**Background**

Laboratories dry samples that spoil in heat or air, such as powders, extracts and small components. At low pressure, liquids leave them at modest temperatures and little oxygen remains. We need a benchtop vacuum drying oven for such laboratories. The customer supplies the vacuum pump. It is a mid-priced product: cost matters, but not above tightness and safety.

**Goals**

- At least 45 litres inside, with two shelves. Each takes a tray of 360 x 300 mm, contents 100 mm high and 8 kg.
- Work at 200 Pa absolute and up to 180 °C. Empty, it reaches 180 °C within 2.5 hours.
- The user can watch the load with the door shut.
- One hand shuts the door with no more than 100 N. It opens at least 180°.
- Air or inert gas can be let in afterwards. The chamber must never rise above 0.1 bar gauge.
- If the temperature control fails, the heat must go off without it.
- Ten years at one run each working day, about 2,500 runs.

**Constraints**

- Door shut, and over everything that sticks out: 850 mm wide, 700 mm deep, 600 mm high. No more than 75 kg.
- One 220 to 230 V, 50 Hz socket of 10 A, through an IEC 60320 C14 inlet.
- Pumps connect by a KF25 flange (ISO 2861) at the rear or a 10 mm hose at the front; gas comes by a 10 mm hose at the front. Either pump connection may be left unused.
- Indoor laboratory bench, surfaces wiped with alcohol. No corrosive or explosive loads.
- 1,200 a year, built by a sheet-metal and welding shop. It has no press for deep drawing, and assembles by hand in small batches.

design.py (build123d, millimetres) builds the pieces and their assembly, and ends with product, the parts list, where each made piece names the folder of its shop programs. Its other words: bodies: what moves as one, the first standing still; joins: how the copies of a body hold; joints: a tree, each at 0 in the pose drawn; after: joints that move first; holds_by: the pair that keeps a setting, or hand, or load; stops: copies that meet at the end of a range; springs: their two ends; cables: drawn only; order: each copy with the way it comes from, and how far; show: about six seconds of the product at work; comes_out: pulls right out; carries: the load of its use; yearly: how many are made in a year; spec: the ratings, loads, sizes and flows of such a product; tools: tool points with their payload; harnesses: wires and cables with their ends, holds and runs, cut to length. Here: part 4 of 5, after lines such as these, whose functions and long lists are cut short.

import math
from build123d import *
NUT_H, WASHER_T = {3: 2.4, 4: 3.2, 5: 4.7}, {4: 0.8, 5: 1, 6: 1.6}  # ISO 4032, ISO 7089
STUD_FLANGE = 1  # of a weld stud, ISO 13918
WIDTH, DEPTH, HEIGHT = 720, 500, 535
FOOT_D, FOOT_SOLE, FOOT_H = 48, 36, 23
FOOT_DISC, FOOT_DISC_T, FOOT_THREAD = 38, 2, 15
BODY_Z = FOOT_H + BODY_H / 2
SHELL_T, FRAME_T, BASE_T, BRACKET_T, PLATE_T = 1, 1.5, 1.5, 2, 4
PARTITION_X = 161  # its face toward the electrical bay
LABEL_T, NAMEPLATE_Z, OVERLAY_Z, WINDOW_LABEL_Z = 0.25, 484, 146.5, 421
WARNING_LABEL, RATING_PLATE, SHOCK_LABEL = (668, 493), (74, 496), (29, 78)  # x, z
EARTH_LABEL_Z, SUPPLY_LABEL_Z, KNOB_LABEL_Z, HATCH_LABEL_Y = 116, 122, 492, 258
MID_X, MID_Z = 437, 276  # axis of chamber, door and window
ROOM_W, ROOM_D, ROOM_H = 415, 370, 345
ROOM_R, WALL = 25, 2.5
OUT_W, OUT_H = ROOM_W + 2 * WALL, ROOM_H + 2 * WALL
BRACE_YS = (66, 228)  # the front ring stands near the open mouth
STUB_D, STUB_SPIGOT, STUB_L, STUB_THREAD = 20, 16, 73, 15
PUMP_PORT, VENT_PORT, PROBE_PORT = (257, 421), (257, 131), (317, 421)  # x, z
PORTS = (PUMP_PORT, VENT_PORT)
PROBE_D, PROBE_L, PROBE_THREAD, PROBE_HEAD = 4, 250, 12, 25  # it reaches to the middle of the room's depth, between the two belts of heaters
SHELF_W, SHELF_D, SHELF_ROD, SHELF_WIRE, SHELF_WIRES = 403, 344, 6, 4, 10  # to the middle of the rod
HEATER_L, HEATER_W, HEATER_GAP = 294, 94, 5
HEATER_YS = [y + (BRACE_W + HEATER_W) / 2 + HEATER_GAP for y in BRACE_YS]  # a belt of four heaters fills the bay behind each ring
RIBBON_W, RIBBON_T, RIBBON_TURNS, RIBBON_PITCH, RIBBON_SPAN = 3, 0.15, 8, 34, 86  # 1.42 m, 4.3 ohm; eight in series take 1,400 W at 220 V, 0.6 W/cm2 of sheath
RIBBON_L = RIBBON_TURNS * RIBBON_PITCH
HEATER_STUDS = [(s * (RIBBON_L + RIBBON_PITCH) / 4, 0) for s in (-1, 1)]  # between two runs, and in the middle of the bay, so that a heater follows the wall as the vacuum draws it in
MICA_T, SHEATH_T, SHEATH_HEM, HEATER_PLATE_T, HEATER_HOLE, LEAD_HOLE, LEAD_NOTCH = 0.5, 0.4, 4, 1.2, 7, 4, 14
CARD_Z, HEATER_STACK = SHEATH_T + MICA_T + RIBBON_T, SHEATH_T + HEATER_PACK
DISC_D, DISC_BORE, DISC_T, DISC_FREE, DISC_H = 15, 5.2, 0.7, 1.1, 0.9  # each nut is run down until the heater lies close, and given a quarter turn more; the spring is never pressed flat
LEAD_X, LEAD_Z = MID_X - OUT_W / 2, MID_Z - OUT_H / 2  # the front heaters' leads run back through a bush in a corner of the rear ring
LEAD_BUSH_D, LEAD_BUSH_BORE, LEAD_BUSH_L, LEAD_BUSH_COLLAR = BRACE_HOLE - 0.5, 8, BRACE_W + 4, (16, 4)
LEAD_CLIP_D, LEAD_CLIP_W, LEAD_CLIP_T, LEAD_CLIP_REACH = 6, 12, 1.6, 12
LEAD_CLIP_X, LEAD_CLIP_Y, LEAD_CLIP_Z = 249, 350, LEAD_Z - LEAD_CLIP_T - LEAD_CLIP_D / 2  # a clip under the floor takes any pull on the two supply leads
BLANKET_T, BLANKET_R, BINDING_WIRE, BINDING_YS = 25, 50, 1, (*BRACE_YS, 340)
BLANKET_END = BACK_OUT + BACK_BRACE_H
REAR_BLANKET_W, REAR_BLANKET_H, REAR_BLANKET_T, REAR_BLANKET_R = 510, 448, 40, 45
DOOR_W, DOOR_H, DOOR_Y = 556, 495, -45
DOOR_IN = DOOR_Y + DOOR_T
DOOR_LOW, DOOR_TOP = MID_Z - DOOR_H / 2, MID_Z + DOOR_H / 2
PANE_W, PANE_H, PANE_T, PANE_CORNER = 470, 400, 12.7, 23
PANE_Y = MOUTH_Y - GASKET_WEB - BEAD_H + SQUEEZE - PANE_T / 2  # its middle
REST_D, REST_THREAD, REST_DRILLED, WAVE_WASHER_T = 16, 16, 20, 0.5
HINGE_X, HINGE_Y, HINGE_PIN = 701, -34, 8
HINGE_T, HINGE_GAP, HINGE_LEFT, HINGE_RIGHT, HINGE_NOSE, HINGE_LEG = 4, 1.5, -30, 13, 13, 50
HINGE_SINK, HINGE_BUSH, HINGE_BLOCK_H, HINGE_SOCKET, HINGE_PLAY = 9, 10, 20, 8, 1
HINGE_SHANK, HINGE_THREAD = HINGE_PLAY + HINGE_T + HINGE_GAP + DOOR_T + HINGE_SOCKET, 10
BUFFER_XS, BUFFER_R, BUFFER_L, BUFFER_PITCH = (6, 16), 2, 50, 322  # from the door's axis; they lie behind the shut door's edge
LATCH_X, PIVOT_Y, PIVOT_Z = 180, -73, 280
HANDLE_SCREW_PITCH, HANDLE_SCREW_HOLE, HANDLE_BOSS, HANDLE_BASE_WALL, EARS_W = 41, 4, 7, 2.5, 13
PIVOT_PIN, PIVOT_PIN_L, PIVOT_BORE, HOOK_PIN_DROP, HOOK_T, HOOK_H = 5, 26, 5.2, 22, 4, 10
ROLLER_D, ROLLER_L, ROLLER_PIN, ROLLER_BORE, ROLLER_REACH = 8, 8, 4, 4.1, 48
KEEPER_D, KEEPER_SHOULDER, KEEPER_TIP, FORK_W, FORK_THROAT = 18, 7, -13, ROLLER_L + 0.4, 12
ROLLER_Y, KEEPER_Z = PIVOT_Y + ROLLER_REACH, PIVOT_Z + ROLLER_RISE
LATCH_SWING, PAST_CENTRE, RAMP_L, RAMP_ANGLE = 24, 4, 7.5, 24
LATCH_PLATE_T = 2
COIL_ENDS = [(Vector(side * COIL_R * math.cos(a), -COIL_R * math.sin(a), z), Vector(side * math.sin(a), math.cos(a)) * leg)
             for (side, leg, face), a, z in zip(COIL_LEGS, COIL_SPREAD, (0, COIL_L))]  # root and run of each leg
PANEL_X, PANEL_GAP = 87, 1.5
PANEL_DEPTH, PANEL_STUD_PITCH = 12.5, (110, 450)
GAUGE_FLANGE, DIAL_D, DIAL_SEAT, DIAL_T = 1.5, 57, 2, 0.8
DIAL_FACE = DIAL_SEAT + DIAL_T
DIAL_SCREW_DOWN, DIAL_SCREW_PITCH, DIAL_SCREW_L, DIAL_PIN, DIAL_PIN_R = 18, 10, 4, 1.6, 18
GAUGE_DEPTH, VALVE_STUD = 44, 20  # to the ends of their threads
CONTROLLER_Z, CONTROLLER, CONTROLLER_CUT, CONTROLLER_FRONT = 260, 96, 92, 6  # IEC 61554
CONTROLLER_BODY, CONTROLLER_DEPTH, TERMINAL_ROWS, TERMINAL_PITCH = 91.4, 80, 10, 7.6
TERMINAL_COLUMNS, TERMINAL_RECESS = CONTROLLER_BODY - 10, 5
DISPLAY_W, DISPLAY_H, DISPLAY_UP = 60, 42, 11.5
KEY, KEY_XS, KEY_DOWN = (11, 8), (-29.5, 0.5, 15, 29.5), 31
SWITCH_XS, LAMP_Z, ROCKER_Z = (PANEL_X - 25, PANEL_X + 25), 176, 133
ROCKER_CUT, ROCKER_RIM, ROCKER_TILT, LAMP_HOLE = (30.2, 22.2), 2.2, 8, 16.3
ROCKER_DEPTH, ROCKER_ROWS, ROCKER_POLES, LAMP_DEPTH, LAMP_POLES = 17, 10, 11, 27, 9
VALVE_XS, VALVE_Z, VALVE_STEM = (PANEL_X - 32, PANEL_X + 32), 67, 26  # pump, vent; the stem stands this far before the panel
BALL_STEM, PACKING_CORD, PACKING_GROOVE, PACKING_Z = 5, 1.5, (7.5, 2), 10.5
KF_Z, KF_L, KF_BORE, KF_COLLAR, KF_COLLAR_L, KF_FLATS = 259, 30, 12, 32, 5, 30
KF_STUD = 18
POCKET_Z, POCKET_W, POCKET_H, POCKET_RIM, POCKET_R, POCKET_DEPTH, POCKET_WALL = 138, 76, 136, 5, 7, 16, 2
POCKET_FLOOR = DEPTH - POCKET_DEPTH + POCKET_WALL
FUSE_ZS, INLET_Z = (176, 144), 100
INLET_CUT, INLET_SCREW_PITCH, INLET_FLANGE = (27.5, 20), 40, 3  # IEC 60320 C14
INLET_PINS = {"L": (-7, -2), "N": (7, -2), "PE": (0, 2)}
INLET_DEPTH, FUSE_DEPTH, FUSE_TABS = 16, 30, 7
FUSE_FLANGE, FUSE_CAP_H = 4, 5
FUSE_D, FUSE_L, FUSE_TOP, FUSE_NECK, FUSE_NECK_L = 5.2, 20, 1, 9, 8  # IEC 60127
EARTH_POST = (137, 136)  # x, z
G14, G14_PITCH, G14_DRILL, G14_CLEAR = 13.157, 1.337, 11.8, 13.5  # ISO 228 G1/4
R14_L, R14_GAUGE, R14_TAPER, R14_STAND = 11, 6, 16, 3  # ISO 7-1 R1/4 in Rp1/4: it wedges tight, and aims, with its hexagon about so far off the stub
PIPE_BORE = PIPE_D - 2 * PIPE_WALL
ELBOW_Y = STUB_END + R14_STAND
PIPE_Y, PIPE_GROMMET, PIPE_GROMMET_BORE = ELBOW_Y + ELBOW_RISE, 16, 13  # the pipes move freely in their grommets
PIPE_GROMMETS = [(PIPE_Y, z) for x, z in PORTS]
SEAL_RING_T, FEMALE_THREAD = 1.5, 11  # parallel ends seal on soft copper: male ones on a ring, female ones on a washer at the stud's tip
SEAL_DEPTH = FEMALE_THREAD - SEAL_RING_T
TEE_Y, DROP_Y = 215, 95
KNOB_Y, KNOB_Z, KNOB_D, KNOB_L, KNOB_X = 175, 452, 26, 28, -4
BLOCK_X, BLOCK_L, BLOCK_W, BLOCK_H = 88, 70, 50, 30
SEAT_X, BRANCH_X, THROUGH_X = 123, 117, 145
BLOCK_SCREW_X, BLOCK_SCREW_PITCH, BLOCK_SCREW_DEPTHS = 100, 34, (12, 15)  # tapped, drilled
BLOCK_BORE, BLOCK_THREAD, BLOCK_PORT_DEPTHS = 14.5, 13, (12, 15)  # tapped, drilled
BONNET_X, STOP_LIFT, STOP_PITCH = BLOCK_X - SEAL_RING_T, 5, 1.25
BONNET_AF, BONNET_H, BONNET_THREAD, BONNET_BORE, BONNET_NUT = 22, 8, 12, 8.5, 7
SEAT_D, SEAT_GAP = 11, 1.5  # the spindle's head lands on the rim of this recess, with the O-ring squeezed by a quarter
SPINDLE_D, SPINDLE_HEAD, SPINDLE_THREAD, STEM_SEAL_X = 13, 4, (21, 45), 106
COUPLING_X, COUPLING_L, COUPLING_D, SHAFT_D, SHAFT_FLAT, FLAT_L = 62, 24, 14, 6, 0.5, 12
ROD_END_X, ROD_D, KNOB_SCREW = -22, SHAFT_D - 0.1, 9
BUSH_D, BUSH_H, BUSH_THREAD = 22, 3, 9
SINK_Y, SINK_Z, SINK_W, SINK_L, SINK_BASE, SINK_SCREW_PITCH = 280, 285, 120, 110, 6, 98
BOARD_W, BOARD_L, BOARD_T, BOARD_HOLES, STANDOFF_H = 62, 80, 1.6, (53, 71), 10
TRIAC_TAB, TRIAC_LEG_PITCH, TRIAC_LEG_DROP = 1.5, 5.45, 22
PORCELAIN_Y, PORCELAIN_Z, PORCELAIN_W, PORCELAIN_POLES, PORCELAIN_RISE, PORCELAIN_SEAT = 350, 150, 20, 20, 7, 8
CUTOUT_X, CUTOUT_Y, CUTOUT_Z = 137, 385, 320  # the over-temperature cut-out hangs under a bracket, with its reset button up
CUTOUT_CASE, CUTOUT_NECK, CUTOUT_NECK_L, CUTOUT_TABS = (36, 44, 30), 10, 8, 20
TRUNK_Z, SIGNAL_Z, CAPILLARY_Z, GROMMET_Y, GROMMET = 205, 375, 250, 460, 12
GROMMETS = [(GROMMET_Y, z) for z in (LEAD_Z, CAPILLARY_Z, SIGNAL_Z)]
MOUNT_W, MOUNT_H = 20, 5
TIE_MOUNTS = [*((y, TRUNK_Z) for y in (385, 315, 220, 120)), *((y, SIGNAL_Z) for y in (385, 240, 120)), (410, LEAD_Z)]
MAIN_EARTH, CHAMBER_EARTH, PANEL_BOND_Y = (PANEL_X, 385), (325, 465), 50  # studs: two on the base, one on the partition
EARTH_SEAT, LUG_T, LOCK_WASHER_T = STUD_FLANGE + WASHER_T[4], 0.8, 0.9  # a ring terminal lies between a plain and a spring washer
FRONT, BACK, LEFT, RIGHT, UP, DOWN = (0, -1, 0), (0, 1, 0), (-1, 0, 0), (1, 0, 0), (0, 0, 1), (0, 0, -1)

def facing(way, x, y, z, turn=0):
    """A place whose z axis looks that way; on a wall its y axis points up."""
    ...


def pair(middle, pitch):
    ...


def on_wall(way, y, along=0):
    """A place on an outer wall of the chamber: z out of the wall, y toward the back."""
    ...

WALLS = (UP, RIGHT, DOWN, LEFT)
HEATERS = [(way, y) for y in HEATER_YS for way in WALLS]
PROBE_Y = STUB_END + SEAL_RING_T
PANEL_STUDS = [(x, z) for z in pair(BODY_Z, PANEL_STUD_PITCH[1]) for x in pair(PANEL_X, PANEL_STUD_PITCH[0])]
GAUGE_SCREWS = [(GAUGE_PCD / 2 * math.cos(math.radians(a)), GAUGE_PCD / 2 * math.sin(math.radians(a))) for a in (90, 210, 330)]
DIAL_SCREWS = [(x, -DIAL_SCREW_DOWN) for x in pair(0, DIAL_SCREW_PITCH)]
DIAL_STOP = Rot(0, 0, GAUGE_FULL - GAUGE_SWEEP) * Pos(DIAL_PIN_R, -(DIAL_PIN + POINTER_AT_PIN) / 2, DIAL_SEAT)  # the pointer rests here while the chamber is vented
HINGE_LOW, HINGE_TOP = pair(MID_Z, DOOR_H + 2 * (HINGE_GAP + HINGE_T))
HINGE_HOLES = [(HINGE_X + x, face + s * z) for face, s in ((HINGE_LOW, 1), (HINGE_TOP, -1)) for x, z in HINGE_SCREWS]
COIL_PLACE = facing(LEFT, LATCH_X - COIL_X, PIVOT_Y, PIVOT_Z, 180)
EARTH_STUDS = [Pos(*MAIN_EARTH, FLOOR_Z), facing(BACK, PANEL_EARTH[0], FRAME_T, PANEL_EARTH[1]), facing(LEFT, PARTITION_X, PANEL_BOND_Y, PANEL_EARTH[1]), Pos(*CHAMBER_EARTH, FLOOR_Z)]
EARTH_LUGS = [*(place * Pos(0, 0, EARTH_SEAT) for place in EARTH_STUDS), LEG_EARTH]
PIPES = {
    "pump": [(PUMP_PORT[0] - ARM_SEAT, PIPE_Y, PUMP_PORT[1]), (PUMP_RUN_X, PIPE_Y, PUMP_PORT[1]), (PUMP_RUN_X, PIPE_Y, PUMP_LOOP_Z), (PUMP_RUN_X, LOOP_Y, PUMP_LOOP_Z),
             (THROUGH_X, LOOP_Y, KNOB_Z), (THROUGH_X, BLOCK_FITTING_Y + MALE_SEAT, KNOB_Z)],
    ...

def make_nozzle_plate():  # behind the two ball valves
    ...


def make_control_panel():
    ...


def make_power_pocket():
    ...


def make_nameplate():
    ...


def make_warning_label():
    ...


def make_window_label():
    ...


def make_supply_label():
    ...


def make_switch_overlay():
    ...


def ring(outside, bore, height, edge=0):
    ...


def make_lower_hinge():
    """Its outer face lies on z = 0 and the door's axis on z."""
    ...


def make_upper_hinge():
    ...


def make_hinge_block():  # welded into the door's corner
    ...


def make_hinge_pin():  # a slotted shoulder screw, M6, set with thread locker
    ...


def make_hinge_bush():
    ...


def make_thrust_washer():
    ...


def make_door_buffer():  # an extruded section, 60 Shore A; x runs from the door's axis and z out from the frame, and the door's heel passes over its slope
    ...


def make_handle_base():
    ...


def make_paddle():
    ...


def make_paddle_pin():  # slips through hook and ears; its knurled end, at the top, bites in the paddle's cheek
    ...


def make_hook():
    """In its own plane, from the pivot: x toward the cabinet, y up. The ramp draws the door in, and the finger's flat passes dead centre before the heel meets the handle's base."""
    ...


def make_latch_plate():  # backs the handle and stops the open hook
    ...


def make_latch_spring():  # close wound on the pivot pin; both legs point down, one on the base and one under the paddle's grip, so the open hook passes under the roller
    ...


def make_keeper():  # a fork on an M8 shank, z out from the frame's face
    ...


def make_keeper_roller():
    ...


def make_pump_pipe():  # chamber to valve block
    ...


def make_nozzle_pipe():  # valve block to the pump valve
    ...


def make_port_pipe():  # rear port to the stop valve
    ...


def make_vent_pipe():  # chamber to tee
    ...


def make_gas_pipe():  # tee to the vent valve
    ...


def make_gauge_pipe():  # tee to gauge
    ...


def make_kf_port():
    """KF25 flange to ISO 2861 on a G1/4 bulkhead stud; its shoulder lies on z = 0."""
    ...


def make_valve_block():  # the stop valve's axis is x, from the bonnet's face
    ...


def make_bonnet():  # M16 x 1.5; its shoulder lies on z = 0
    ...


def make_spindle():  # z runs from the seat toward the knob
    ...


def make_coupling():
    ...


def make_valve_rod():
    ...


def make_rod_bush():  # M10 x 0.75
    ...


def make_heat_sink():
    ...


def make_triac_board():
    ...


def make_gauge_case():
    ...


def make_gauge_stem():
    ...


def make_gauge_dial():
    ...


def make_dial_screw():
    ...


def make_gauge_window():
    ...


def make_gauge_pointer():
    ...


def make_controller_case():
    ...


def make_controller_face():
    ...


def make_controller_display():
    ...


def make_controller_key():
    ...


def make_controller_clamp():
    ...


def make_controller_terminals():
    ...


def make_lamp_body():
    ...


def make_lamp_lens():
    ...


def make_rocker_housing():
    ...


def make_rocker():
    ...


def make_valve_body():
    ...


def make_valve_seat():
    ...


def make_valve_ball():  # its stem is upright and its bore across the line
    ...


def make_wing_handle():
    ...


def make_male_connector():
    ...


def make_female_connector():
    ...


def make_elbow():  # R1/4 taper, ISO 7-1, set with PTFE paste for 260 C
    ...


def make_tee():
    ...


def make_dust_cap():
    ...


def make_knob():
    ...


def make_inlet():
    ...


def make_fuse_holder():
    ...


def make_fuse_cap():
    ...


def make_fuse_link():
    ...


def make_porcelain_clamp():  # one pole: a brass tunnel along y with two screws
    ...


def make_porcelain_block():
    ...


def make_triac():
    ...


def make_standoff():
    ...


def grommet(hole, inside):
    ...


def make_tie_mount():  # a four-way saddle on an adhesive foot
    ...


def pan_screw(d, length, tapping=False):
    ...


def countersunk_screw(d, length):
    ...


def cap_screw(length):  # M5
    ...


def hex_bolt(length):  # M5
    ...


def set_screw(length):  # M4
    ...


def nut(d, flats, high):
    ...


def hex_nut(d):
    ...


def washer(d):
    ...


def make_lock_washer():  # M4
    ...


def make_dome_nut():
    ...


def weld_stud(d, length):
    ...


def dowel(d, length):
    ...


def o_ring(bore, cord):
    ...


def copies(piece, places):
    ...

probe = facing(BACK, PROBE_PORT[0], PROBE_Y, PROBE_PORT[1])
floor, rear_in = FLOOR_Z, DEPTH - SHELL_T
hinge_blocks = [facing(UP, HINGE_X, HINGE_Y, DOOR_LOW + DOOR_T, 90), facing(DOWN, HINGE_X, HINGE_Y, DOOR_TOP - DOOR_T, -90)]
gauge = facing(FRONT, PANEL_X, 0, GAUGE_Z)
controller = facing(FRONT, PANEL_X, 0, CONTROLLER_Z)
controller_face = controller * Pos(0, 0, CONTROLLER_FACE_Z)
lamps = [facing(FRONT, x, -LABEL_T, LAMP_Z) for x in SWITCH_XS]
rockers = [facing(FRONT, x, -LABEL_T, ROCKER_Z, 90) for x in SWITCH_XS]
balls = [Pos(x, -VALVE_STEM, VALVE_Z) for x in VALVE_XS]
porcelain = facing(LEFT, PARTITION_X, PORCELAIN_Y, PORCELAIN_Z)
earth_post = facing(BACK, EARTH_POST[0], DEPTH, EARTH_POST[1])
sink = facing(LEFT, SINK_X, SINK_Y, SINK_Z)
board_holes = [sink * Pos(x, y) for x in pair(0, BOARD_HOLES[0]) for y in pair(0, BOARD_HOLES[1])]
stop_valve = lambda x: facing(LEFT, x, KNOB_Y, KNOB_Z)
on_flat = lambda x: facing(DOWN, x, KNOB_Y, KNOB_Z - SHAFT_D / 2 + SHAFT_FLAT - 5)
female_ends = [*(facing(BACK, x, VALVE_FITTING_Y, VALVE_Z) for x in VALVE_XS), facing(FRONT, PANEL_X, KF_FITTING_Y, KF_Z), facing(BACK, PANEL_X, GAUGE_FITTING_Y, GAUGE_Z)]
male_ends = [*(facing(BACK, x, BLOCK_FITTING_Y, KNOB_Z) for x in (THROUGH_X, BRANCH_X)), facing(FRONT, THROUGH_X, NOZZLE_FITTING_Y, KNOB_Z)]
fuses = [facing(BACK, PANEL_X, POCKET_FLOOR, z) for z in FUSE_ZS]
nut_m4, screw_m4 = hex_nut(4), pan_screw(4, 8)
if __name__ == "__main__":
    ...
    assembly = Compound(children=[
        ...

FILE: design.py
        facing(DOWN, MID_X, PANE_Y, DOOR_LOW - WASHER_T[6] - WAVE_WASHER_T) * pan_screw(6, 16),  # Rest screw-1
        facing(FRONT, WARNING_LABEL[0], DOOR_Y, WARNING_LABEL[1]) * make_warning_label(),  # Warning label-1
        facing(FRONT, MID_X, DOOR_Y, WINDOW_LABEL_Z) * make_window_label(),  # Window label-1
        Pos(HINGE_X, HINGE_Y, HINGE_LOW) * make_lower_hinge(),  # Lower hinge-1
        Pos(HINGE_X, HINGE_Y, HINGE_TOP) * make_upper_hinge(),  # Upper hinge-1

        *copies(make_hinge_bush(), [Pos(HINGE_X, HINGE_Y, z) for z in (HINGE_LOW, HINGE_TOP - HINGE_T)]),  # Hinge bush
        *copies(countersunk_screw(4, 10), [facing(FRONT, x, -HINGE_T, z) for x, z in HINGE_HOLES]),  # Hinge screw
        *copies(make_hinge_block(), hinge_blocks),  # Hinge block
        *copies(make_hinge_pin(), [place * facing(DOWN, 0, 0, HINGE_SOCKET - HINGE_SHANK) for place in hinge_blocks]),  # Hinge pin
        *copies(make_door_buffer(), [facing(FRONT, HINGE_X, 0, z) for z in pair(MID_Z, BUFFER_PITCH)]),  # Door buffer
        Pos(HINGE_X, HINGE_Y, DOOR_LOW - HINGE_GAP) * make_thrust_washer(),  # Thrust washer-1

        facing(FRONT, LATCH_X, DOOR_Y, MID_Z) * make_handle_base(),  # Handle base-1
        facing(FRONT, LATCH_X, PIVOT_Y, PIVOT_Z) * make_paddle(),  # Paddle-1
        facing(RIGHT, LATCH_X - HOOK_T / 2, PIVOT_Y, PIVOT_Z) * make_hook(),  # Hook-1
        *copies(make_paddle_pin(), [facing(LEFT, LATCH_X + PIVOT_PIN_L / 2, PIVOT_Y, z) for z in (PIVOT_Z, PIVOT_Z - HOOK_PIN_DROP)]),  # Paddle pin
        facing(BACK, LATCH_X, DOOR_IN, MID_Z) * make_latch_plate(),  # Latch plate-1
        *copies(pan_screw(3.5, 13, tapping=True), [facing(BACK, LATCH_X, DOOR_IN + LATCH_PLATE_T, z) for z in pair(MID_Z, HANDLE_SCREW_PITCH)]),  # Handle screw
        COIL_PLACE * make_latch_spring(),  # Latch spring-1
        facing(FRONT, LATCH_X, 0, KEEPER_Z) * make_keeper(),  # Keeper-1
        facing(FRONT, LATCH_X, 0, KEEPER_Z) * nut(8, 13, 4),  # Keeper nut-1
        facing(RIGHT, LATCH_X - ROLLER_L / 2, ROLLER_Y, KEEPER_Z) * make_keeper_roller(),  # Keeper roller-1
        facing(RIGHT, LATCH_X - KEEPER_D / 2, ROLLER_Y, KEEPER_Z) * dowel(ROLLER_PIN, KEEPER_D),  # Roller pin-1

        Pos(PANEL_X, 0, BODY_Z) * make_control_panel(),  # Control panel-1
        facing(BACK, PANEL_X, FRAME_T, VALVE_Z) * make_nozzle_plate(),  # Nozzle plate-1
        *copies(weld_stud(4, 20), [facing(BACK, x, FRAME_T, z) for x, z in PANEL_STUDS]),  # Panel stud
        *copies(ring(8, 4.3, 10), [facing(FRONT, x, PANEL_DEPTH, z) for x, z in PANEL_STUDS]),  # Panel spacer
        *copies(nut_m4, [facing(BACK, x, PANEL_DEPTH + BRACKET_T, z) for x, z in PANEL_STUDS]),  # Panel nut
        facing(FRONT, PANEL_X, 0, NAMEPLATE_Z) * make_nameplate(),  # Nameplate-1
        facing(FRONT, PANEL_X, 0, OVERLAY_Z) * make_switch_overlay(),  # Switch overlay-1
        gauge * make_gauge_case(),  # Gauge case-1
        gauge * make_gauge_stem(),  # Gauge stem-1
        gauge * make_gauge_dial(),  # Gauge dial-1
        *copies(make_dial_screw(), [gauge * Pos(x, y, DIAL_FACE) for x, y in DIAL_SCREWS]),  # Dial screw
        gauge * DIAL_STOP * dowel(DIAL_PIN, 3),  # Dial pin-1
        gauge * make_gauge_window(),  # Gauge window-1
        gauge * make_gauge_pointer(),  # Gauge pointer-1
        *copies(pan_screw(3, 8), [gauge * Pos(x, y, GAUGE_FLANGE) for x, y in GAUGE_SCREWS]),  # Gauge screw
        *copies(hex_nut(3), [gauge * facing(DOWN, x, y, -FRAME_T) for x, y in GAUGE_SCREWS]),  # Gauge nut
        controller * make_controller_case(),  # Controller case-1
        controller * make_controller_clamp(),  # Controller clamp-1
        controller * make_controller_terminals(),  # Controller terminals-1
        controller_face * make_controller_face(),  # Controller face-1
        controller_face * Pos(0, DISPLAY_UP) * make_controller_display(),  # Controller display-1
        *copies(make_controller_key(), [controller_face * Pos(x, -KEY_DOWN) for x in KEY_XS]),  # Controller key
        *copies(make_lamp_body(), lamps),  # Lamp body
        *copies(make_lamp_lens(), lamps),  # Lamp lens
        *copies(nut(16, 19, 4), [facing(BACK, x, FRAME_T, LAMP_Z) for x in SWITCH_XS]),  # Lamp nut
        *copies(make_rocker_housing(), rockers),  # Rocker housing
        *copies(make_rocker(), [place * Pos(0, 0, ROCKER_RIM / 2) * Rot(0, -ROCKER_TILT, 0) for place in rockers]),  # Rocker
        *copies(make_valve_body(), [facing(FRONT, x, 0, VALVE_Z) for x in VALVE_XS]),  # Valve body
        *copies(make_valve_seat(), [ball * facing(way, 0, 0, 0) for ball in balls for way in (FRONT, BACK)]),  # Valve seat
        *copies(make_valve_ball(), balls),  # Valve ball
        *copies(o_ring(BALL_STEM, PACKING_CORD), [ball * Pos(0, 0, PACKING_Z) for ball in balls]),  # Valve packing
        *copies(make_wing_handle(), balls),  # Wing handle
        *copies(nut(G14, 19, 4), [*(facing(BACK, x, FRAME_T + PLATE_T, VALVE_Z) for x in VALVE_XS), facing(FRONT, PANEL_X, rear_in - BRACKET_T, KF_Z)]),  # Bulkhead nut

        *copies(make_female_connector(), female_ends),  # Female connector
        *copies(ring(11.4, PIPE_BORE, SEAL_RING_T), [place * Pos(0, 0, SEAL_DEPTH) for place in female_ends]),  # Flat seal
        *copies(make_male_connector(), male_ends),  # Male connector
        *copies(ring(18, 14.2, SEAL_RING_T), [place * Pos(0, 0, -SEAL_RING_T) for place in (*male_ends, probe)]),  # Sealing ring
        *copies(make_elbow(), [facing(BACK, x, ELBOW_Y, z) for x, z in PORTS]),  # Elbow
        Pos(VALVE_XS[1], TEE_Y, VALVE_Z) * make_tee(),  # Tee-1
        Pos(PIPES["pump"][0]) * make_pump_pipe(),  # Pump pipe-1
        Pos(PIPES["nozzle"][0]) * make_nozzle_pipe(),  # Nozzle pipe-1
        Pos(PIPES["port"][0]) * make_port_pipe(),  # Port pipe-1
        Pos(PIPES["vent"][0]) * make_vent_pipe(),  # Vent pipe-1
        Pos(PIPES["gas"][0]) * make_gas_pipe(),  # Gas pipe-1
        Pos(PIPES["gauge"][0]) * make_gauge_pipe(),  # Gauge pipe-1
        facing(BACK, PANEL_X, DEPTH, KF_Z, 90) * make_kf_port(),  # KF port-1
        facing(BACK, PANEL_X, DEPTH + KF_L, KF_Z) * make_dust_cap(),  # Dust cap-1
        Pos(BLOCK_X, KNOB_Y, KNOB_Z) * make_valve_block(),  # Valve block-1
        *copies(cap_screw(12), [facing(DOWN, BLOCK_SCREW_X, y, KNOB_Z - BLOCK_H / 2 - BRACKET_T) for y in pair(KNOB_Y, BLOCK_SCREW_PITCH)]),  # Block screw
        stop_valve(BLOCK_X) * ring(20, 16.2, SEAL_RING_T),  # Bonnet seal-1
        stop_valve(BONNET_X) * make_bonnet(),  # Bonnet-1
        stop_valve(SEAT_X) * make_spindle(),  # Spindle-1
        stop_valve(SEAT_X - SEAT_GAP / 2) * o_ring(6, 2),  # Seat seal-1
        stop_valve(STEM_SEAL_X) * o_ring(6, 1.5),  # Stem seal-1
        stop_valve(COUPLING_X) * make_coupling(),  # Coupling-1
        stop_valve(COUPLING_X) * make_valve_rod(),  # Valve rod-1
        stop_valve(0) * make_rod_bush(),  # Rod bush-1
        facing(RIGHT, SHELL_T, KNOB_Y, KNOB_Z) * nut(10, 16, 5),  # Bush nut-1
        stop_valve(KNOB_X) * make_knob(),  # Knob-1
        *copies(set_screw(5), [on_flat(x) for x in (COUPLING_X + COUPLING_L / 4, COUPLING_X - COUPLING_L / 4, KNOB_X - KNOB_SCREW)]),  # Set screw

        facing(BACK, PANEL_X, DEPTH, POCKET_Z) * make_power_pocket(),  # Power pocket-1
        facing(BACK, PANEL_X, POCKET_FLOOR, INLET_Z) * make_inlet(),  # Mains inlet-1
        *copies(countersunk_screw(3, 10), [facing(BACK, x, POCKET_FLOOR + INLET_FLANGE, INLET_Z) for x in pair(PANEL_X, INLET_SCREW_PITCH)]),  # Inlet screw
        *copies(hex_nut(3), [facing(FRONT, x, POCKET_FLOOR - POCKET_WALL, INLET_Z) for x in pair(PANEL_X, INLET_SCREW_PITCH)]),  # Inlet nut
        facing(BACK, PANEL_X, POCKET_FLOOR, SUPPLY_LABEL_Z) * make_supply_label(),  # Supply label-1
        *copies(make_fuse_holder(), fuses),  # Fuse holder
        *copies(make_fuse_link(), [place * Pos(0, 0, FUSE_TOP) for place in fuses]),  # Fuse link
        *copies(make_fuse_cap(), fuses),  # Fuse cap
        *copies(nut(12, 15, 3), [facing(FRONT, PANEL_X, POCKET_FLOOR - POCKET_WALL, z) for z in FUSE_ZS]),  # Fuse nut
        facing(FRONT, EARTH_POST[0], rear_in, EARTH_POST[1]) * hex_bolt(12),  # Earth post-1
        earth_post * hex_nut(5),  # Earth post nut-1
        earth_post * Pos(0, 0, NUT_H[5]) * washer(5),  # Earth post washer-1
        earth_post * Pos(0, 0, NUT_H[5] + WASHER_T[5]) * make_dome_nut(),  # Dome nut-1
        *copies(weld_stud(4, 12), EARTH_STUDS),  # Earth stud
        *copies(washer(4), [place * Pos(0, 0, STUD_FLANGE) for place in EARTH_STUDS]),  # Earth washer
        *copies(make_lock_washer(), [place * Pos(0, 0, LUG_T) for place in EARTH_LUGS]),  # Lock washer
        *copies(nut_m4, [place * Pos(0, 0, EARTH_SEAT + LUG_T + LOCK_WASHER_T) for place in EARTH_STUDS]),  # Earth nut
        facing(LEFT, PARTITION_X, SINK_Y, SINK_Z) * make_heat_sink(),  # Heat sink-1
        *copies(pan_screw(4, 12), [*(sink * Pos(0, y) for y in pair(0, SINK_SCREW_PITCH)), facing(LEFT, PARTITION_X - PORCELAIN_SEAT, PORCELAIN_Y, PORCELAIN_Z)]),  # Partition screw
        sink * make_triac(),  # Triac-1
        sink * Pos(0, 0, TRIAC_TAB) * pan_screw(3, 6),  # Triac screw-1
        *copies(make_standoff(), board_holes),  # Standoff
        sink * Pos(0, 0, STANDOFF_H) * make_triac_board(),  # Triac board-1
        *copies(pan_screw(3, 6), [place * Pos(0, 0, STANDOFF_H + BOARD_T) for place in board_holes]),  # Board screw
        porcelain * make_porcelain_block(),  # Porcelain block-1
        *copies(make_porcelain_clamp(), [porcelain * Pos(x, 0, PORCELAIN_RISE) for x in pair(0, PORCELAIN_POLES)]),  # Porcelain clamp
        *copies(make_tie_mount(), [facing(LEFT, PARTITION_X, y, z) for y, z in TIE_MOUNTS]),  # Tie mount
        *copies(grommet(GROMMET, 8), [facing(LEFT, PARTITION_X, y, z) for y, z in GROMMETS]),  # Grommet
        *copies(grommet(PIPE_GROMMET, PIPE_GROMMET_BORE), [facing(LEFT, PARTITION_X, y, z) for y, z in PIPE_GROMMETS]),  # Pipe grommet
    ])


# ---- The product

CABINET, DOOR_BLUE, HANDLE_TEAL = "#dedede paint", "#72b4d2 paint", "#6aacba plastic"
STEEL, STAINLESS = "steel DC01", "stainless steel 304"
A2 = {"material": STAINLESS, "finish": "stainless"}  # fasteners that run hot or show


def thread(male, d, pitch, z0, z1):
    return {"male": male, "d": d, "pitch": pitch, "from": [0, 0, z0], "to": [0, 0, z1]}


def made(material, finish, *names, **more):
    return {name: {"folder": name.lower().replace(" ", "_"), "material": material, "finish": finish, **more} for name in names}


def standard(size, *names, **more):
    return {name: {"bought": size, **more} for name in names}


def unit(name, material, finish, grams, *threads, **more):
    return {"bought": name, "material": material, "finish": finish, "grams": grams, **({"threads": list(threads)} if threads else {}), **more}


def stud(d, length, material, grams):
    grade, finish = ("stainless A2", "stainless") if material == STAINLESS else ("steel 4.8, copper plated", "copper plated steel")
    return unit(f"weld stud M{d} x {length}, ISO 13918 PT, {grade}", material, finish, grams, thread(True, d, {4: 0.7, 5: 0.8, 6: 1}[d], 2, length))


def each(name, *numbers):
    return [f"{name}-{n}" for n in numbers]


def every(name, count):
    return each(name, *range(1, count + 1))


def joined(names, other, how):
    return [[name, other, how] for name in names]


def put(names, way=None, travel=40, **more):
    return {"put": [names] if isinstance(names, str) else names, **({"from": list(way), "travel": travel} if way else {}), **more}


def group(name, *steps):
    return {"group": name, "steps": list(steps)}


def heater_unit(n, way):
    """On the bench: the card is wound, its leads are welded on, and it is slid into the sheath between two micas and under the plate."""
    along = Plane(on_wall(way, 0)).x_dir
    return [group(f"card {n}", put(f"Heater card-{n}"), put(f"Heater ribbon-{n}", in_place="wound"), put(f"Inner mica-{n}", -Vector(way)), put(f"Outer mica-{n}", way), put(f"Heater plate-{n}", way)),
            group(f"heater {n}", put(f"Heater sheath-{n}"), put(f"@card {n}", along, HEATER_L + 10))]


def on_studs(name, n):
    return each(name, *range((n - 1) * len(HEATER_STUDS) + 1, n * len(HEATER_STUDS) + 1))


GAUGE = "panel vacuum gauge 60, front flange, back entry G1/4, -1 to 0 bar"
CONTROLLER_UNIT = "panel PID temperature controller 96 x 96 with timer and ramp, Pt100 input, 12 V pulse output, 230 V 5 W"
LAMP = "signal lamp 16 mm, LED, 230 V AC, green, flat lens, screw terminals"
ROCKER = "rocker switch 32 x 26, cut-out 30.2 x 22.2, 2-pole, 250 V 16 A"
BALL_VALVE = "brass ball valve, G1/4 bulkhead male to 10 mm hose nozzle, wing handle"
FUSE_HOLDER = "panel fuse holder M12 with screw cap and fuse 5 x 20, 250 V 10 A"
LIMITER = "capillary safety temperature limiter (over-temperature cut-out), manual reset, fail-safe, 2-pole, opens at 300 C within 10 K, 250 V 16 A, bulb 6 x 70, neck M10 x 0.75"
PORCELAIN = "porcelain terminal block, 2 poles, 4 mm2, 250 V 16 A"
FOOT = f"rubber foot with stud {FOOT_D} x {FOOT_H}, M8 x {FOOT_THREAD}, 75 kg"
WIRES = [each("Shelf wire", *range(k * SHELF_WIRES + 1, (k + 1) * SHELF_WIRES + 1)) for k in range(2)]
GAUGE_PARTS = ["Gauge case-1", "Gauge stem-1", "Gauge dial-1", *every("Dial screw", 2), "Dial pin-1", "Gauge window-1", "Gauge pointer-1"]
CONTROLLER_PARTS = ["Controller case-1", "Controller terminals-1", "Controller face-1", "Controller display-1", *every("Controller key", 4)]
COIL_TIPS = [list((COIL_PLACE * Pos(root + run)).position) for root, run in COIL_ENDS]
REAR_LABELS = ["Rating plate-1", "Shock label-1", "Earth label-1"]
EARTH_STACK = ("Earth washer", "Lock washer", "Earth nut")
OPEN = {"latch": LATCH_SWING, "door": 110}
STOP_TURNS = 360 * STOP_LIFT / STOP_PITCH
OUT_BACK, OUT_LEFT = [0, DEPTH + 20, 0], [-200, 0, 0]
IN_ROOM = [MID_X, ROOM_D / 2, MID_Z - 50]


def ends(on, by, out, *pins, **more):
    """Wire ends side by side on one piece, numbered from 1."""
    pins = [Vector(pin) for pin in pins]
    places = {"pins": {str(n): list(pin) for n, pin in enumerate(pins, 1)}} if len(pins) > 1 else {}
    return {"on": on, "by": by, "at": list(sum(pins, Vector()) / len(pins)), "out": list(out), **places, **more}


def lead(name, after, start, way, end, net, size, *amps):
    """A single wire, bent by hand along its way."""
    return {"name": name, "after": after, "ends": {"a": start, "b": end}, "runs": [dressed("a", *way, "b")], "wires": [[net, "a.1", "b.1", size, *amps]]}


def dressed(*via, **more):
    return {"via": list(via), "dressed": True, **more}


def tie(n, **more):
    return {"tie": f"Tie mount-{n}", "at": [TRUNK_X, *TIE_MOUNTS[n - 1]], "along": FRONT, **more}


def inlet_tab(pin):
    x, z = INLET_PINS[pin]
    return ends("Mains inlet-1", "spade 6.3", FRONT, (PANEL_X - x, POCKET_FLOOR - INLET_DEPTH - 1, INLET_Z + z))


def fuse_tab(n, side):
    return ends(f"Fuse holder-{n}", "spade 4.8", FRONT, (PANEL_X + side * FUSE_TABS / 2, POCKET_FLOOR - FUSE_DEPTH - 1, FUSE_ZS[n - 1]))


def rocker_tabs(n, row):
    return ends(f"Rocker housing-{n}", "spade 6.3", BACK, *[(x, ROCKER_DEPTH + 1, ROCKER_Z + row * ROCKER_ROWS) for x in pair(SWITCH_XS[n - 1], ROCKER_POLES)])


def lamp_screws(n):
    return ends(f"Lamp body-{n}", "ferrule", BACK, *[(x, LAMP_DEPTH + 4, LAMP_Z) for x in pair(SWITCH_XS[n - 1], LAMP_POLES)])


def controller_screws(side, *rows):
    x, y = PANEL_X + side[0] * TERMINAL_COLUMNS / 2, CONTROLLER_DEPTH - TERMINAL_RECESS + 1
    return ends("Controller terminals-1", "fork M3", side, *[(x, y, CONTROLLER_Z + (row - (TERMINAL_ROWS + 1) / 2) * TERMINAL_PITCH) for row in rows], row=BACK)


def porcelain_mouths(side, **more):
    return ends("Porcelain block-1", "ferrule", side, *[(PARTITION_X - PORCELAIN_RISE, y, PORCELAIN_Z + side[2] * PORCELAIN_W / 2) for y in pair(PORCELAIN_Y, -PORCELAIN_POLES)], **more)


def earth_ring(n, out):
    place = EARTH_LUGS[n - 1]
    return ends(f"Earth stud-{n}" if n <= len(EARTH_STUDS) else "Chamber leg-1", "ring M4", out, place.position, row=list(Plane(place).z_dir))


def on_heater(n, x, z):
    return list(Plane(on_wall(*HEATERS[n - 1])).from_local_coords((x, 0, z)))


def heater_end(n, side):
    return ends(f"Heater ribbon-{n}", "weld", HEATERS[n - 1][0], on_heater(n, side * RIBBON_L / 2, CARD_Z + MICA_T + RIBBON_T))


def heater_link(n, other):
    """From one heater round the chamber's corner to the next."""
    reach = (ROOM_R + WALL + LINK_RISE) * math.sqrt(0.5) - ROOM_R - WALL
    way = [on_heater(n, HEATER_L / 2 + 5, LINK_RISE), on_heater(n, (OUT_W if n % 2 else OUT_H) / 2 + reach, reach), on_heater(other, -HEATER_L / 2 - 5, LINK_RISE)]
    return lead(f"Heater link {n} to {other}", HEATERS_ON, heater_end(n, 1), way, heater_end(other, -1), f"LINK{n}", HOT_WIRE, HEATER_AMPS)


TRUNK_X, LINK_RISE, HEATER_AMPS, SUPPLY_AMPS = PARTITION_X - MOUNT_H - 4, 18, 6.4, 6.5
HOT_WIRE = "1.5 mm2 white glass braid"  # nickel strands in mica tape, for 450 C; its sleeves are glass too, and the nickel butt crimp between two heaters' leads is left off
BROWN, BLUE, EARTH_WIRE = "1.5 mm2 brown", "1.5 mm2 blue", "1.5 mm2 green-yellow"
HEATER_STUD_COUNT = len(HEATERS) * len(HEATER_STUDS)
HEATERS_ON, WIRED = f"Heater nut-{HEATER_STUD_COUNT}", "Panel nut-4"
PROBE_CORES = (("RTD_A", "1", "white"), ("RTD_B", "2", "red"), ("RTD_SENSE", "3", "red"))

# All wiring. Where two wires share a pin, they share a twin ferrule or a receptacle for 2.5 mm2.
HARNESSES = [
    *[heater_link(belt + a, belt + b) for belt in (0, len(WALLS)) for a, b in ((4, 1), (1, 2), (2, 3))],
    {"name": "Heaters", "after": HEATERS_ON,  # the string runs from live through heaters 7, 6, 5, 8, 4, 1, 2 and 3 to neutral, so no earth fault can bypass the heater beside the limit bulb
     "ends": {"front left": heater_end(4, -1), "front floor": heater_end(3, 1), "rear left": heater_end(8, -1), "rear floor": heater_end(7, 1), "block": porcelain_mouths(DOWN, after="Partition screw-3")},
     "holds": {**{name: {"at": [LEAD_X, y, LEAD_Z], "along": BACK} for name, y in zip(("before ring", "behind ring"), pair(BRACE_YS[1], LEAD_BUSH_L + 12))},
               "before clip": {"at": [LEAD_CLIP_X, LEAD_CLIP_Y - 15, LEAD_CLIP_Z], "along": BACK}, "clip": {"by": "Lead clip-1", "at": [LEAD_CLIP_X, LEAD_CLIP_Y, LEAD_CLIP_Z], "along": BACK, "after": "Clamp nut-3"},
               "tie": tie(8, after="Tie mount-8")},
     "runs": [dressed("front left", [212, HEATER_YS[0] + 12, 107], "before ring"), dressed("front floor", [248, HEATER_YS[0] + 12, 86], "before ring"),
              dressed("before ring", "behind ring", cover="white sleeve"), dressed("behind ring", [212, HEATER_YS[1] - 12, 107], "rear left"),
              dressed("behind ring", "before clip"), dressed("rear floor", [260, HEATER_YS[1] + 5, 87], "before clip"),
              dressed("before clip", "clip", [LEAD_CLIP_X, BLANKET_END + REAR_BLANKET_T, LEAD_CLIP_Z], [220, GROMMET_Y, 98], [PARTITION_X, GROMMET_Y, LEAD_Z], [142, 447, LEAD_Z], "tie", cover="white sleeve"),
              dressed("tie", [153, 365, 110], "block")],
     "wires": [[net, a, b, HOT_WIRE, HEATER_AMPS] for net, a, b in (("L_LOAD", "block.1", "rear floor.1"), ("LINK3", "rear left.1", "front left.1"), ("N_LOAD", "block.2", "front floor.1"))]},
    lead("Chamber bond", "Earth washer-4", earth_ring(4, FRONT), [[CHAMBER_EARTH[0], 428, 48], [CHAMBER_EARTH[0], 388, 53]], earth_ring(5, Vector(1, 0, -1).normalized()), "PE", EARTH_WIRE + " silicone"),
    lead("Earth", "Earth washer-1", inlet_tab("PE"), [[PANEL_X, 430, 85], [PANEL_X, 420, 40]], earth_ring(1, BACK), "PE", EARTH_WIRE),
    lead("Panel bond", "Earth washer-3", earth_ring(2, RIGHT), [[95, 25, 335], [145, 20, 335]], earth_ring(3, FRONT), "PE", EARTH_WIRE),
    lead("Live", "Fuse nut-1", inlet_tab("L"), [[104, 446, 104], [112, 440, 140], [103, 431, 170]], fuse_tab(1, 1), "L_IN", BROWN, SUPPLY_AMPS),
    lead("Neutral", "Fuse nut-1", inlet_tab("N"), [[76, 432, 108], [78, 426, 130]], fuse_tab(2, -1), "N_IN", BLUE, SUPPLY_AMPS),
    {"name": "Panel", "after": WIRED,
     "ends": {"power": rocker_tabs(1, 1), "heat": rocker_tabs(2, 1), "lamp": lamp_screws(1), "controller": controller_screws(LEFT, 1, 2)},
     "runs": [dressed("power", [PANEL_X, 55, 146], "heat"), dressed("power", [58, 55, 159], "lamp"), dressed("lamp", [50, 62, 188], [18, 74, 210], "controller")],
     "wires": [["L_ON", "power.1", "heat.1", BROWN, HEATER_AMPS], ["N_ON", "power.2", "heat.2", BLUE, HEATER_AMPS],
               *[[net, f"{a}.{pin}", f"{b}.{pin}", f"1 mm2 {colour}", 0.05] for a, b in (("power", "lamp"), ("lamp", "controller")) for net, pin, colour in (("L_ON", 1, "brown"), ("N_ON", 2, "blue"))]]},

    {"name": "Mains", "after": WIRED,
     "ends": {"live": fuse_tab(1, -1), "neutral": fuse_tab(2, 1), "power": rocker_tabs(1, 0), "heat": rocker_tabs(2, 0), "lamp": lamp_screws(2),
              "triac": {"board": "Triac board-1", "ref": "J1"}, "block": porcelain_mouths(UP),
              "limit": ends("Limit thermostat-1", "spade 6.3", DOWN, *[(x, y, CUTOUT_Z - CUTOUT_CASE[2] - 1) for x in pair(CUTOUT_X, CUTOUT_TABS) for y in pair(CUTOUT_Y, CUTOUT_TABS)])},
     "holds": {**{f"tie {n}": tie(n) for n in (1, 2, 3, 4)},
               "at block": {"at": [TRUNK_X, PORCELAIN_Y, TRUNK_Z], "along": FRONT}, "at triac": {"at": [TRUNK_X, SINK_Y - 15, TRUNK_Z], "along": FRONT}},
     "runs": [dressed("live", [92, 425, 186], [135, 412, 200], "tie 1"), dressed("neutral", [98, 422, 150], [138, 410, 190], "tie 1"),
              dressed("limit", [CUTOUT_X + 2, 396, 242], [146, 410, 218], "tie 1"),
              {"via": ["tie 1", 36, "at block", 36, "tie 2", 51, "at triac", 46, "tie 3", 102, "tie 4"], "cover": "white spiral"},
              dressed("at block", "block"), dressed("at triac", "triac"),
              dressed("tie 4", [125, 70, 184], "lamp"), dressed("tie 4", [140, 88, 175], [118, 62, 136], "heat"), dressed("tie 4", [135, 94, 178], [80, 72, 128], "power")],
     "wires": [["L", "live.1", "power.1", BROWN, SUPPLY_AMPS], ["N", "neutral.1", "power.2", BLUE, SUPPLY_AMPS],
               ["L_HEAT", "heat.1", "triac.2", BROWN, HEATER_AMPS], ["L_TRIAC", "triac.1", "limit.1", BROWN, HEATER_AMPS],
               ["L_LOAD", "limit.2", "block.1", BROWN, HEATER_AMPS], ["N_LOAD", "block.2", "limit.4", BLUE, HEATER_AMPS], ["N_HEAT", "limit.3", "heat.2", BLUE, HEATER_AMPS],
               ["L_LOAD", "block.1", "lamp.1", "1 mm2 black", 0.02], ["N_LOAD", "block.2", "lamp.2", "1 mm2 blue", 0.02]]},
    {"name": "Signals", "after": WIRED,
     "ends": {"probe": ends("Probe-1", "lead", BACK, (PROBE_PORT[0], PROBE_Y + PROBE_HEAD, PROBE_PORT[1])), "strip": {"by": "strip", "at": [TRUNK_X, 78, 320], "along": DOWN},
              "input": controller_screws(RIGHT, 8, 9, 10), "output": controller_screws(RIGHT, 4, 5), "coupler": {"board": "Triac board-1", "ref": "J2"}},
     "holds": {f"tie {n}": tie(n) for n in (5, 6, 7)},
     "runs": [dressed("probe", [300, 489, 414], [245, 484, 388], [200, 464, 377], [PARTITION_X, GROMMET_Y, SIGNAL_Z], [135, 435, SIGNAL_Z], "tie 5"), ["tie 5", 148, "tie 6", 123, "tie 7"],
              dressed("coupler", [122, 279, 332], [140, 268, 366], "tie 6", cover="twisted"),
              dressed("tie 7", [TRUNK_X, 88, 360], "strip"), dressed("strip", "input"), dressed("tie 7", [TRUNK_X, 98, 350], [154, 86, 275], "output", cover="twisted")],
     "cables": [{"kind": "3x0.14 screened PTFE cable", "d": 3.2, "from": "probe", "to": "strip", "cores": [[net, pin, pin, colour, 0.001] for net, pin, colour in PROBE_CORES]}],
     "wires": [*[[net, f"strip.{pin}", f"input.{pin}", f"0.14 mm2 {colour} PTFE", 0.001] for net, pin, colour in PROBE_CORES],
               ["SSR+", "output.1", "coupler.1", "AWG22 red 600 V", 0.015], ["SSR-", "output.2", "coupler.2", "AWG22 black 600 V", 0.015]]},
]

product = {
    "name": "Benchtop vacuum drying oven, 53 litres",
    "yearly": 1200,
    "pieces": {
        **made(STEEL, CABINET, "Front frame", "Shell", "Base", "Base beam", "Rear panel", "Partition", "Seam strip", "Cover ledge", "Hatch ledge", "Panel lug", "Valve shelf",
               "Thermostat bracket", "Rear cover", "Hatch", "Hatch hook", "Control panel", "Port plate"),
        **made("mild steel S235", CABINET, "Hinge plate", "Keeper plate", "Nozzle plate"),
        **made(STAINLESS, "stainless", "Chamber wrapper", "Chamber lip", "Chamber back", "Roof brace", "Side brace", "Back brace", "Shelf rail", "Chamber lug", "Bulb saddle",
               "Shelf frame", "Shelf wire", "Lower hinge", "Upper hinge"),
        **made(STAINLESS, "stainless", "Port stub", threads=[thread(False, G14, G14_PITCH, STUB_L, STUB_L - STUB_THREAD)]),
        **made(STAINLESS, "stainless", "KF port", threads=[thread(True, G14, G14_PITCH, -2, -KF_STUD)]),
        **made("mild steel S235", "zinc steel", "Chamber leg"),
        **made("structural steel S355", "zinc steel", "Hook"),
        **made("stainless steel 420", "stainless", "Paddle pin"),
        **made("ceramic fibre board", "#f0ece0 plastic", "Rear blanket"),
        **made("mica sheet", "#c9bf9f plastic", "Lug pad", "Leg pad", "Heater card", "Inner mica", "Outer mica"),
        **made("stainless steel 430", "stainless", "Heater sheath", "Heater plate"),
        **made("silicone", "#e4e4dc rubber", "Gasket", "Pane pad"),
        **made("rubber EPDM", "#d8d8d8 rubber", "Door buffer"),
        **made(STEEL, DOOR_BLUE, "Door pan", "Door liner"),
        **made("mild steel S235", DOOR_BLUE, "Hinge block", threads=[thread(False, 6, 1, HINGE_SOCKET, HINGE_BLOCK_H)]),
        **made("stainless steel 303", "stainless", "Hinge pin", threads=[thread(True, 6, 1, -HINGE_SHANK - 2, -HINGE_SHANK - HINGE_THREAD)]),
        **made(STEEL, "zinc steel", "Shield strip", "Latch plate"),
        **made("PC", "clear", "Shield"),
        **made("aluminium 6063-T6", "aluminium", "Pane clip", "Heat sink"),
        **made("spring steel", "blackened steel", "Pane spring"),
        **made("stainless spring steel 301", "stainless", "Latch spring", flexible=True),
        **made("brass C360", "brass", "Pane sleeve", "Coupling"),
        **made("brass C360", "nickel", "Rod bush", threads=[thread(True, 10, 0.75, -1.5, -BUSH_THREAD)]),
        **made("PTFE", "white plastic", "Pane rest", threads=[thread(False, 6, 1, 0, REST_THREAD)]),
        **made("phosphor bronze", "bronze", "Hinge bush", "Thrust washer", "Keeper roller"),
        **made("PA6-GF30", HANDLE_TEAL, "Handle base", "Paddle"),
        **made("free-cutting steel 11SMnPb30", "zinc steel", "Keeper", threads=[thread(True, 8, 1.25, KEEPER_SHOULDER - 2, KEEPER_TIP)]),
        **made("copper", "copper", "Pump pipe", "Nozzle pipe", "Port pipe", "Vent pipe", "Gas pipe", "Gauge pipe"),
        **made("aluminium 6061-T6", "aluminium", "Valve block", threads=[{"male": False, "d": 16, "pitch": 1.5, "from": [0, 0, 0], "to": [BLOCK_THREAD, 0, 0]}]),
        **made("brass C360", "brass", "Bonnet", threads=[thread(True, 16, 1.5, -2.5, -BONNET_THREAD), thread(False, 8, STOP_PITCH, BONNET_H, -BONNET_NUT)]),
        **made("stainless steel 303", "stainless", "Spindle", threads=[thread(True, 8, STOP_PITCH, SPINDLE_THREAD[0] + 2, SPINDLE_THREAD[1])]),
        **made("stainless steel 303", "stainless", "Valve rod"),
        **made("ABS V0", "#a3adb8 plastic", "Power pocket"),
        **made("FR4", "green", "Triac board"),
        **made("polyester film", "#5d626e plastic", "Nameplate"),
        **made("polyester film", "#4aa3cc plastic", "Switch overlay"),
        **made("polyester film", "#f3f1e2 plastic", "Warning label"),
        **made("polyester film", "#d5d8e0 plastic", "Window label", "Rating plate", "Earth label", "Knob label"),
        **made("polyester film", "#e6c41e plastic", "Shock label"),
        **made("polyester film", "black plastic", "Supply label"),
        **made("polyester film", "#4f9a1e plastic", "Hatch label"),

        "Pane": unit(f"toughened glass pane {PANE_W} x {PANE_H} x {PANE_T}, flat within 0.3, edges ground", "glass", "clear", 5930),
        "Foot": unit(FOOT, "rubber", "black rubber", 30),
        "Foot stud": unit(FOOT, "zinc steel", "zinc steel", 24, thread(True, 8, 1.25, 0, FOOT_THREAD)),
        "Gauge case": unit(GAUGE, "stainless steel", "chrome", 75, *[{"male": False, "d": 2, "pitch": 0.4, "from": [x, y, DIAL_SEAT], "to": [x, y, DIAL_SEAT - DIAL_SCREW_L]} for x, y in DIAL_SCREWS]),
        "Gauge stem": unit(GAUGE, "brass", "brass", 32, thread(True, G14, G14_PITCH, -32, -GAUGE_DEPTH)),
        "Gauge dial": unit(GAUGE, "aluminium", "white paint", 4),
        "Dial screw": unit(GAUGE, "brass", "nickel", 0.17, thread(True, 2, 0.4, 0, -DIAL_SCREW_L)),
        "Dial pin": unit(GAUGE, "brass", "nickel", 0.05),
        "Gauge window": unit(GAUGE, "glass", "clear", 11),
        "Gauge pointer": unit(GAUGE, "aluminium", "black paint", 0.3),
        "Controller case": unit(CONTROLLER_UNIT, "abs", "#939396 plastic", 270),
        "Controller face": unit(CONTROLLER_UNIT, "abs", "#cfcfcf plastic", 5),
        "Controller display": unit(CONTROLLER_UNIT, "acrylic", "#45464e plastic", 3),
        "Controller key": unit(CONTROLLER_UNIT, "abs", "#5596d2 plastic", 0.2),
        "Controller clamp": unit(CONTROLLER_UNIT, "abs", "grey plastic", 12),
        "Controller terminals": unit(CONTROLLER_UNIT, "zinc steel", "zinc steel", 11),
        "Lamp body": unit(LAMP, "pa6", "black plastic", 6.7, thread(True, 16, 1, 0, -23)),
        "Lamp lens": unit(LAMP, "pc", "#14a56e plastic, lit", 1),
        "Lamp nut": unit(LAMP, "pa6", "black plastic", 1, thread(False, 16, 1, 0, 4)),
        "Rocker housing": unit(ROCKER, "pa66", "black plastic", 11.6),
        "Rocker": unit(ROCKER, "pa66", "black plastic", 3.9),
        "Valve body": unit(BALL_VALVE, "brass", "brass", 95, thread(True, G14, G14_PITCH, 0, -VALVE_STUD)),
        "Valve seat": unit(BALL_VALVE, "PTFE", "white plastic", 0.6),
        "Valve packing": unit(BALL_VALVE, "rubber FKM", "black rubber", 0.07),
        "Valve ball": unit(BALL_VALVE, "brass", "chrome", 9),
        "Wing handle": unit(BALL_VALVE, "aluminium", "#62284f paint", 9),
        "Bulkhead nut": unit("brass back nut G1/4, 19 across flats, 4 high", "brass", "brass", 6, thread(False, G14, G14_PITCH, 0, 4)),
        "Female connector": unit("compression fitting, tube 10 to G1/4 female, brass", "brass", "brass", 38, thread(False, G14, G14_PITCH, 0, FEMALE_THREAD)),
        "Male connector": unit("compression fitting, tube 10 to G1/4 male, brass", "brass", "brass", 38, thread(True, G14, G14_PITCH, 0, -10)),
        "Elbow": unit("compression elbow, tube 10 to R1/4 taper male, brass", "brass", "brass", 68, {**thread(True, G14, G14_PITCH, 0, -R14_L), "taper": f"1:{R14_TAPER}"}),
        "Tee": unit("compression tee, tube 10, brass", "brass", "brass", 90),
        "Dust cap": unit("dust cap for a KF25 flange", "LDPE", "#c9ced4 plastic", 2, flexible=True),
        "Bonnet seal": unit("flat sealing ring DIN 7603 16 x 20 x 1.5, copper, for M16", "copper, annealed", "copper", 1.44),
        "Sealing ring": unit("flat sealing ring DIN 7603 14 x 18 x 1.5, copper, for M14", "copper, annealed", "copper", 1.28),
        "Flat seal": unit("flat sealing washer for a G1/4 female end, 8 x 11.4 x 1.5, copper", "copper, annealed", "copper", 0.7),
        "Knob": unit("fluted knob 26 x 28 with brass bush, 6 mm shaft, tapped M4", "bakelite", "black plastic", 22,
                     {"male": False, "d": 4, "pitch": 0.7, "from": [0, -SHAFT_D / 2, KNOB_SCREW], "to": [0, 1 - KNOB_D / 2, KNOB_SCREW]}),
        "Probe": unit(f"temperature probe Pt100, {PROBE_D} x {PROBE_L}, welded vacuum-tight into a G1/4 fitting, cable, 400 C", "stainless steel", "stainless", 50, thread(True, G14, G14_PITCH, 0, -PROBE_THREAD)),
        "Limit thermostat": unit(LIMITER, "steatite ceramic", "white ceramic", 70, thread(True, CUTOUT_NECK, 0.75, 0, CUTOUT_NECK_L)),
        "Thermostat bulb": unit(LIMITER, "stainless steel", "stainless", 10),
        **{name: unit(f"needled ceramic fibre felt (insulating wool blanket), {BLANKET_T} thick, 96 kg/m3, off the roll, {size}", "ceramic fibre felt", "#f0ece0 plastic", grams)
           for name, size, grams in (("Chamber blanket", "1900 x 380", 1620), ("Neck packing", "1650 x 40", 140), ("Blanket plug", "135 x 75", 23))},
        "Disc spring": unit(f"disc spring {DISC_D} x {DISC_BORE} x {DISC_T}, free height {DISC_FREE}, stainless 1.4122 for 400 C", "stainless steel", "stainless", 0.85),
        "Heater ribbon": unit(f"resistance heating wire, flat ribbon {RIBBON_W} x {RIBBON_T}, FeCrAl, 3.05 ohm/m, off the spool", "kanthal FeCrAl", "steel", 4.6),
        "Binding wire": unit(f"soft stainless binding wire {BINDING_WIRE} mm, off the coil", STAINLESS, "stainless", 12),
        "Clamp washer": unit("spring lock washer M4, DIN 127 B, 4.1 x 7.6 x 0.9, stainless 1.4568 for 350 C", "stainless steel", "stainless", 0.19),
        "Lead bush": unit(f"steatite lead-through bush {LEAD_BUSH_D} x {LEAD_BUSH_BORE} x {LEAD_BUSH_L}, with collar", "steatite ceramic", "white ceramic", 10),
        "Lead clip": unit(f"P-clip {LEAD_CLIP_D} mm, band {LEAD_CLIP_W} wide, stainless, lined with woven glass, hole 6.4", "stainless steel", "stainless", 4),
        "Mains inlet": unit("IEC appliance inlet C14, 10 A, screwed, 6.3 mm tabs", "pa6", "black plastic", 12),
        "Fuse holder": unit(FUSE_HOLDER, "bakelite", "black plastic", 6, thread(True, 12, 1, 0, -12), thread(False, FUSE_NECK, 1, FUSE_FLANGE, FUSE_FLANGE - FUSE_NECK_L - 2)),
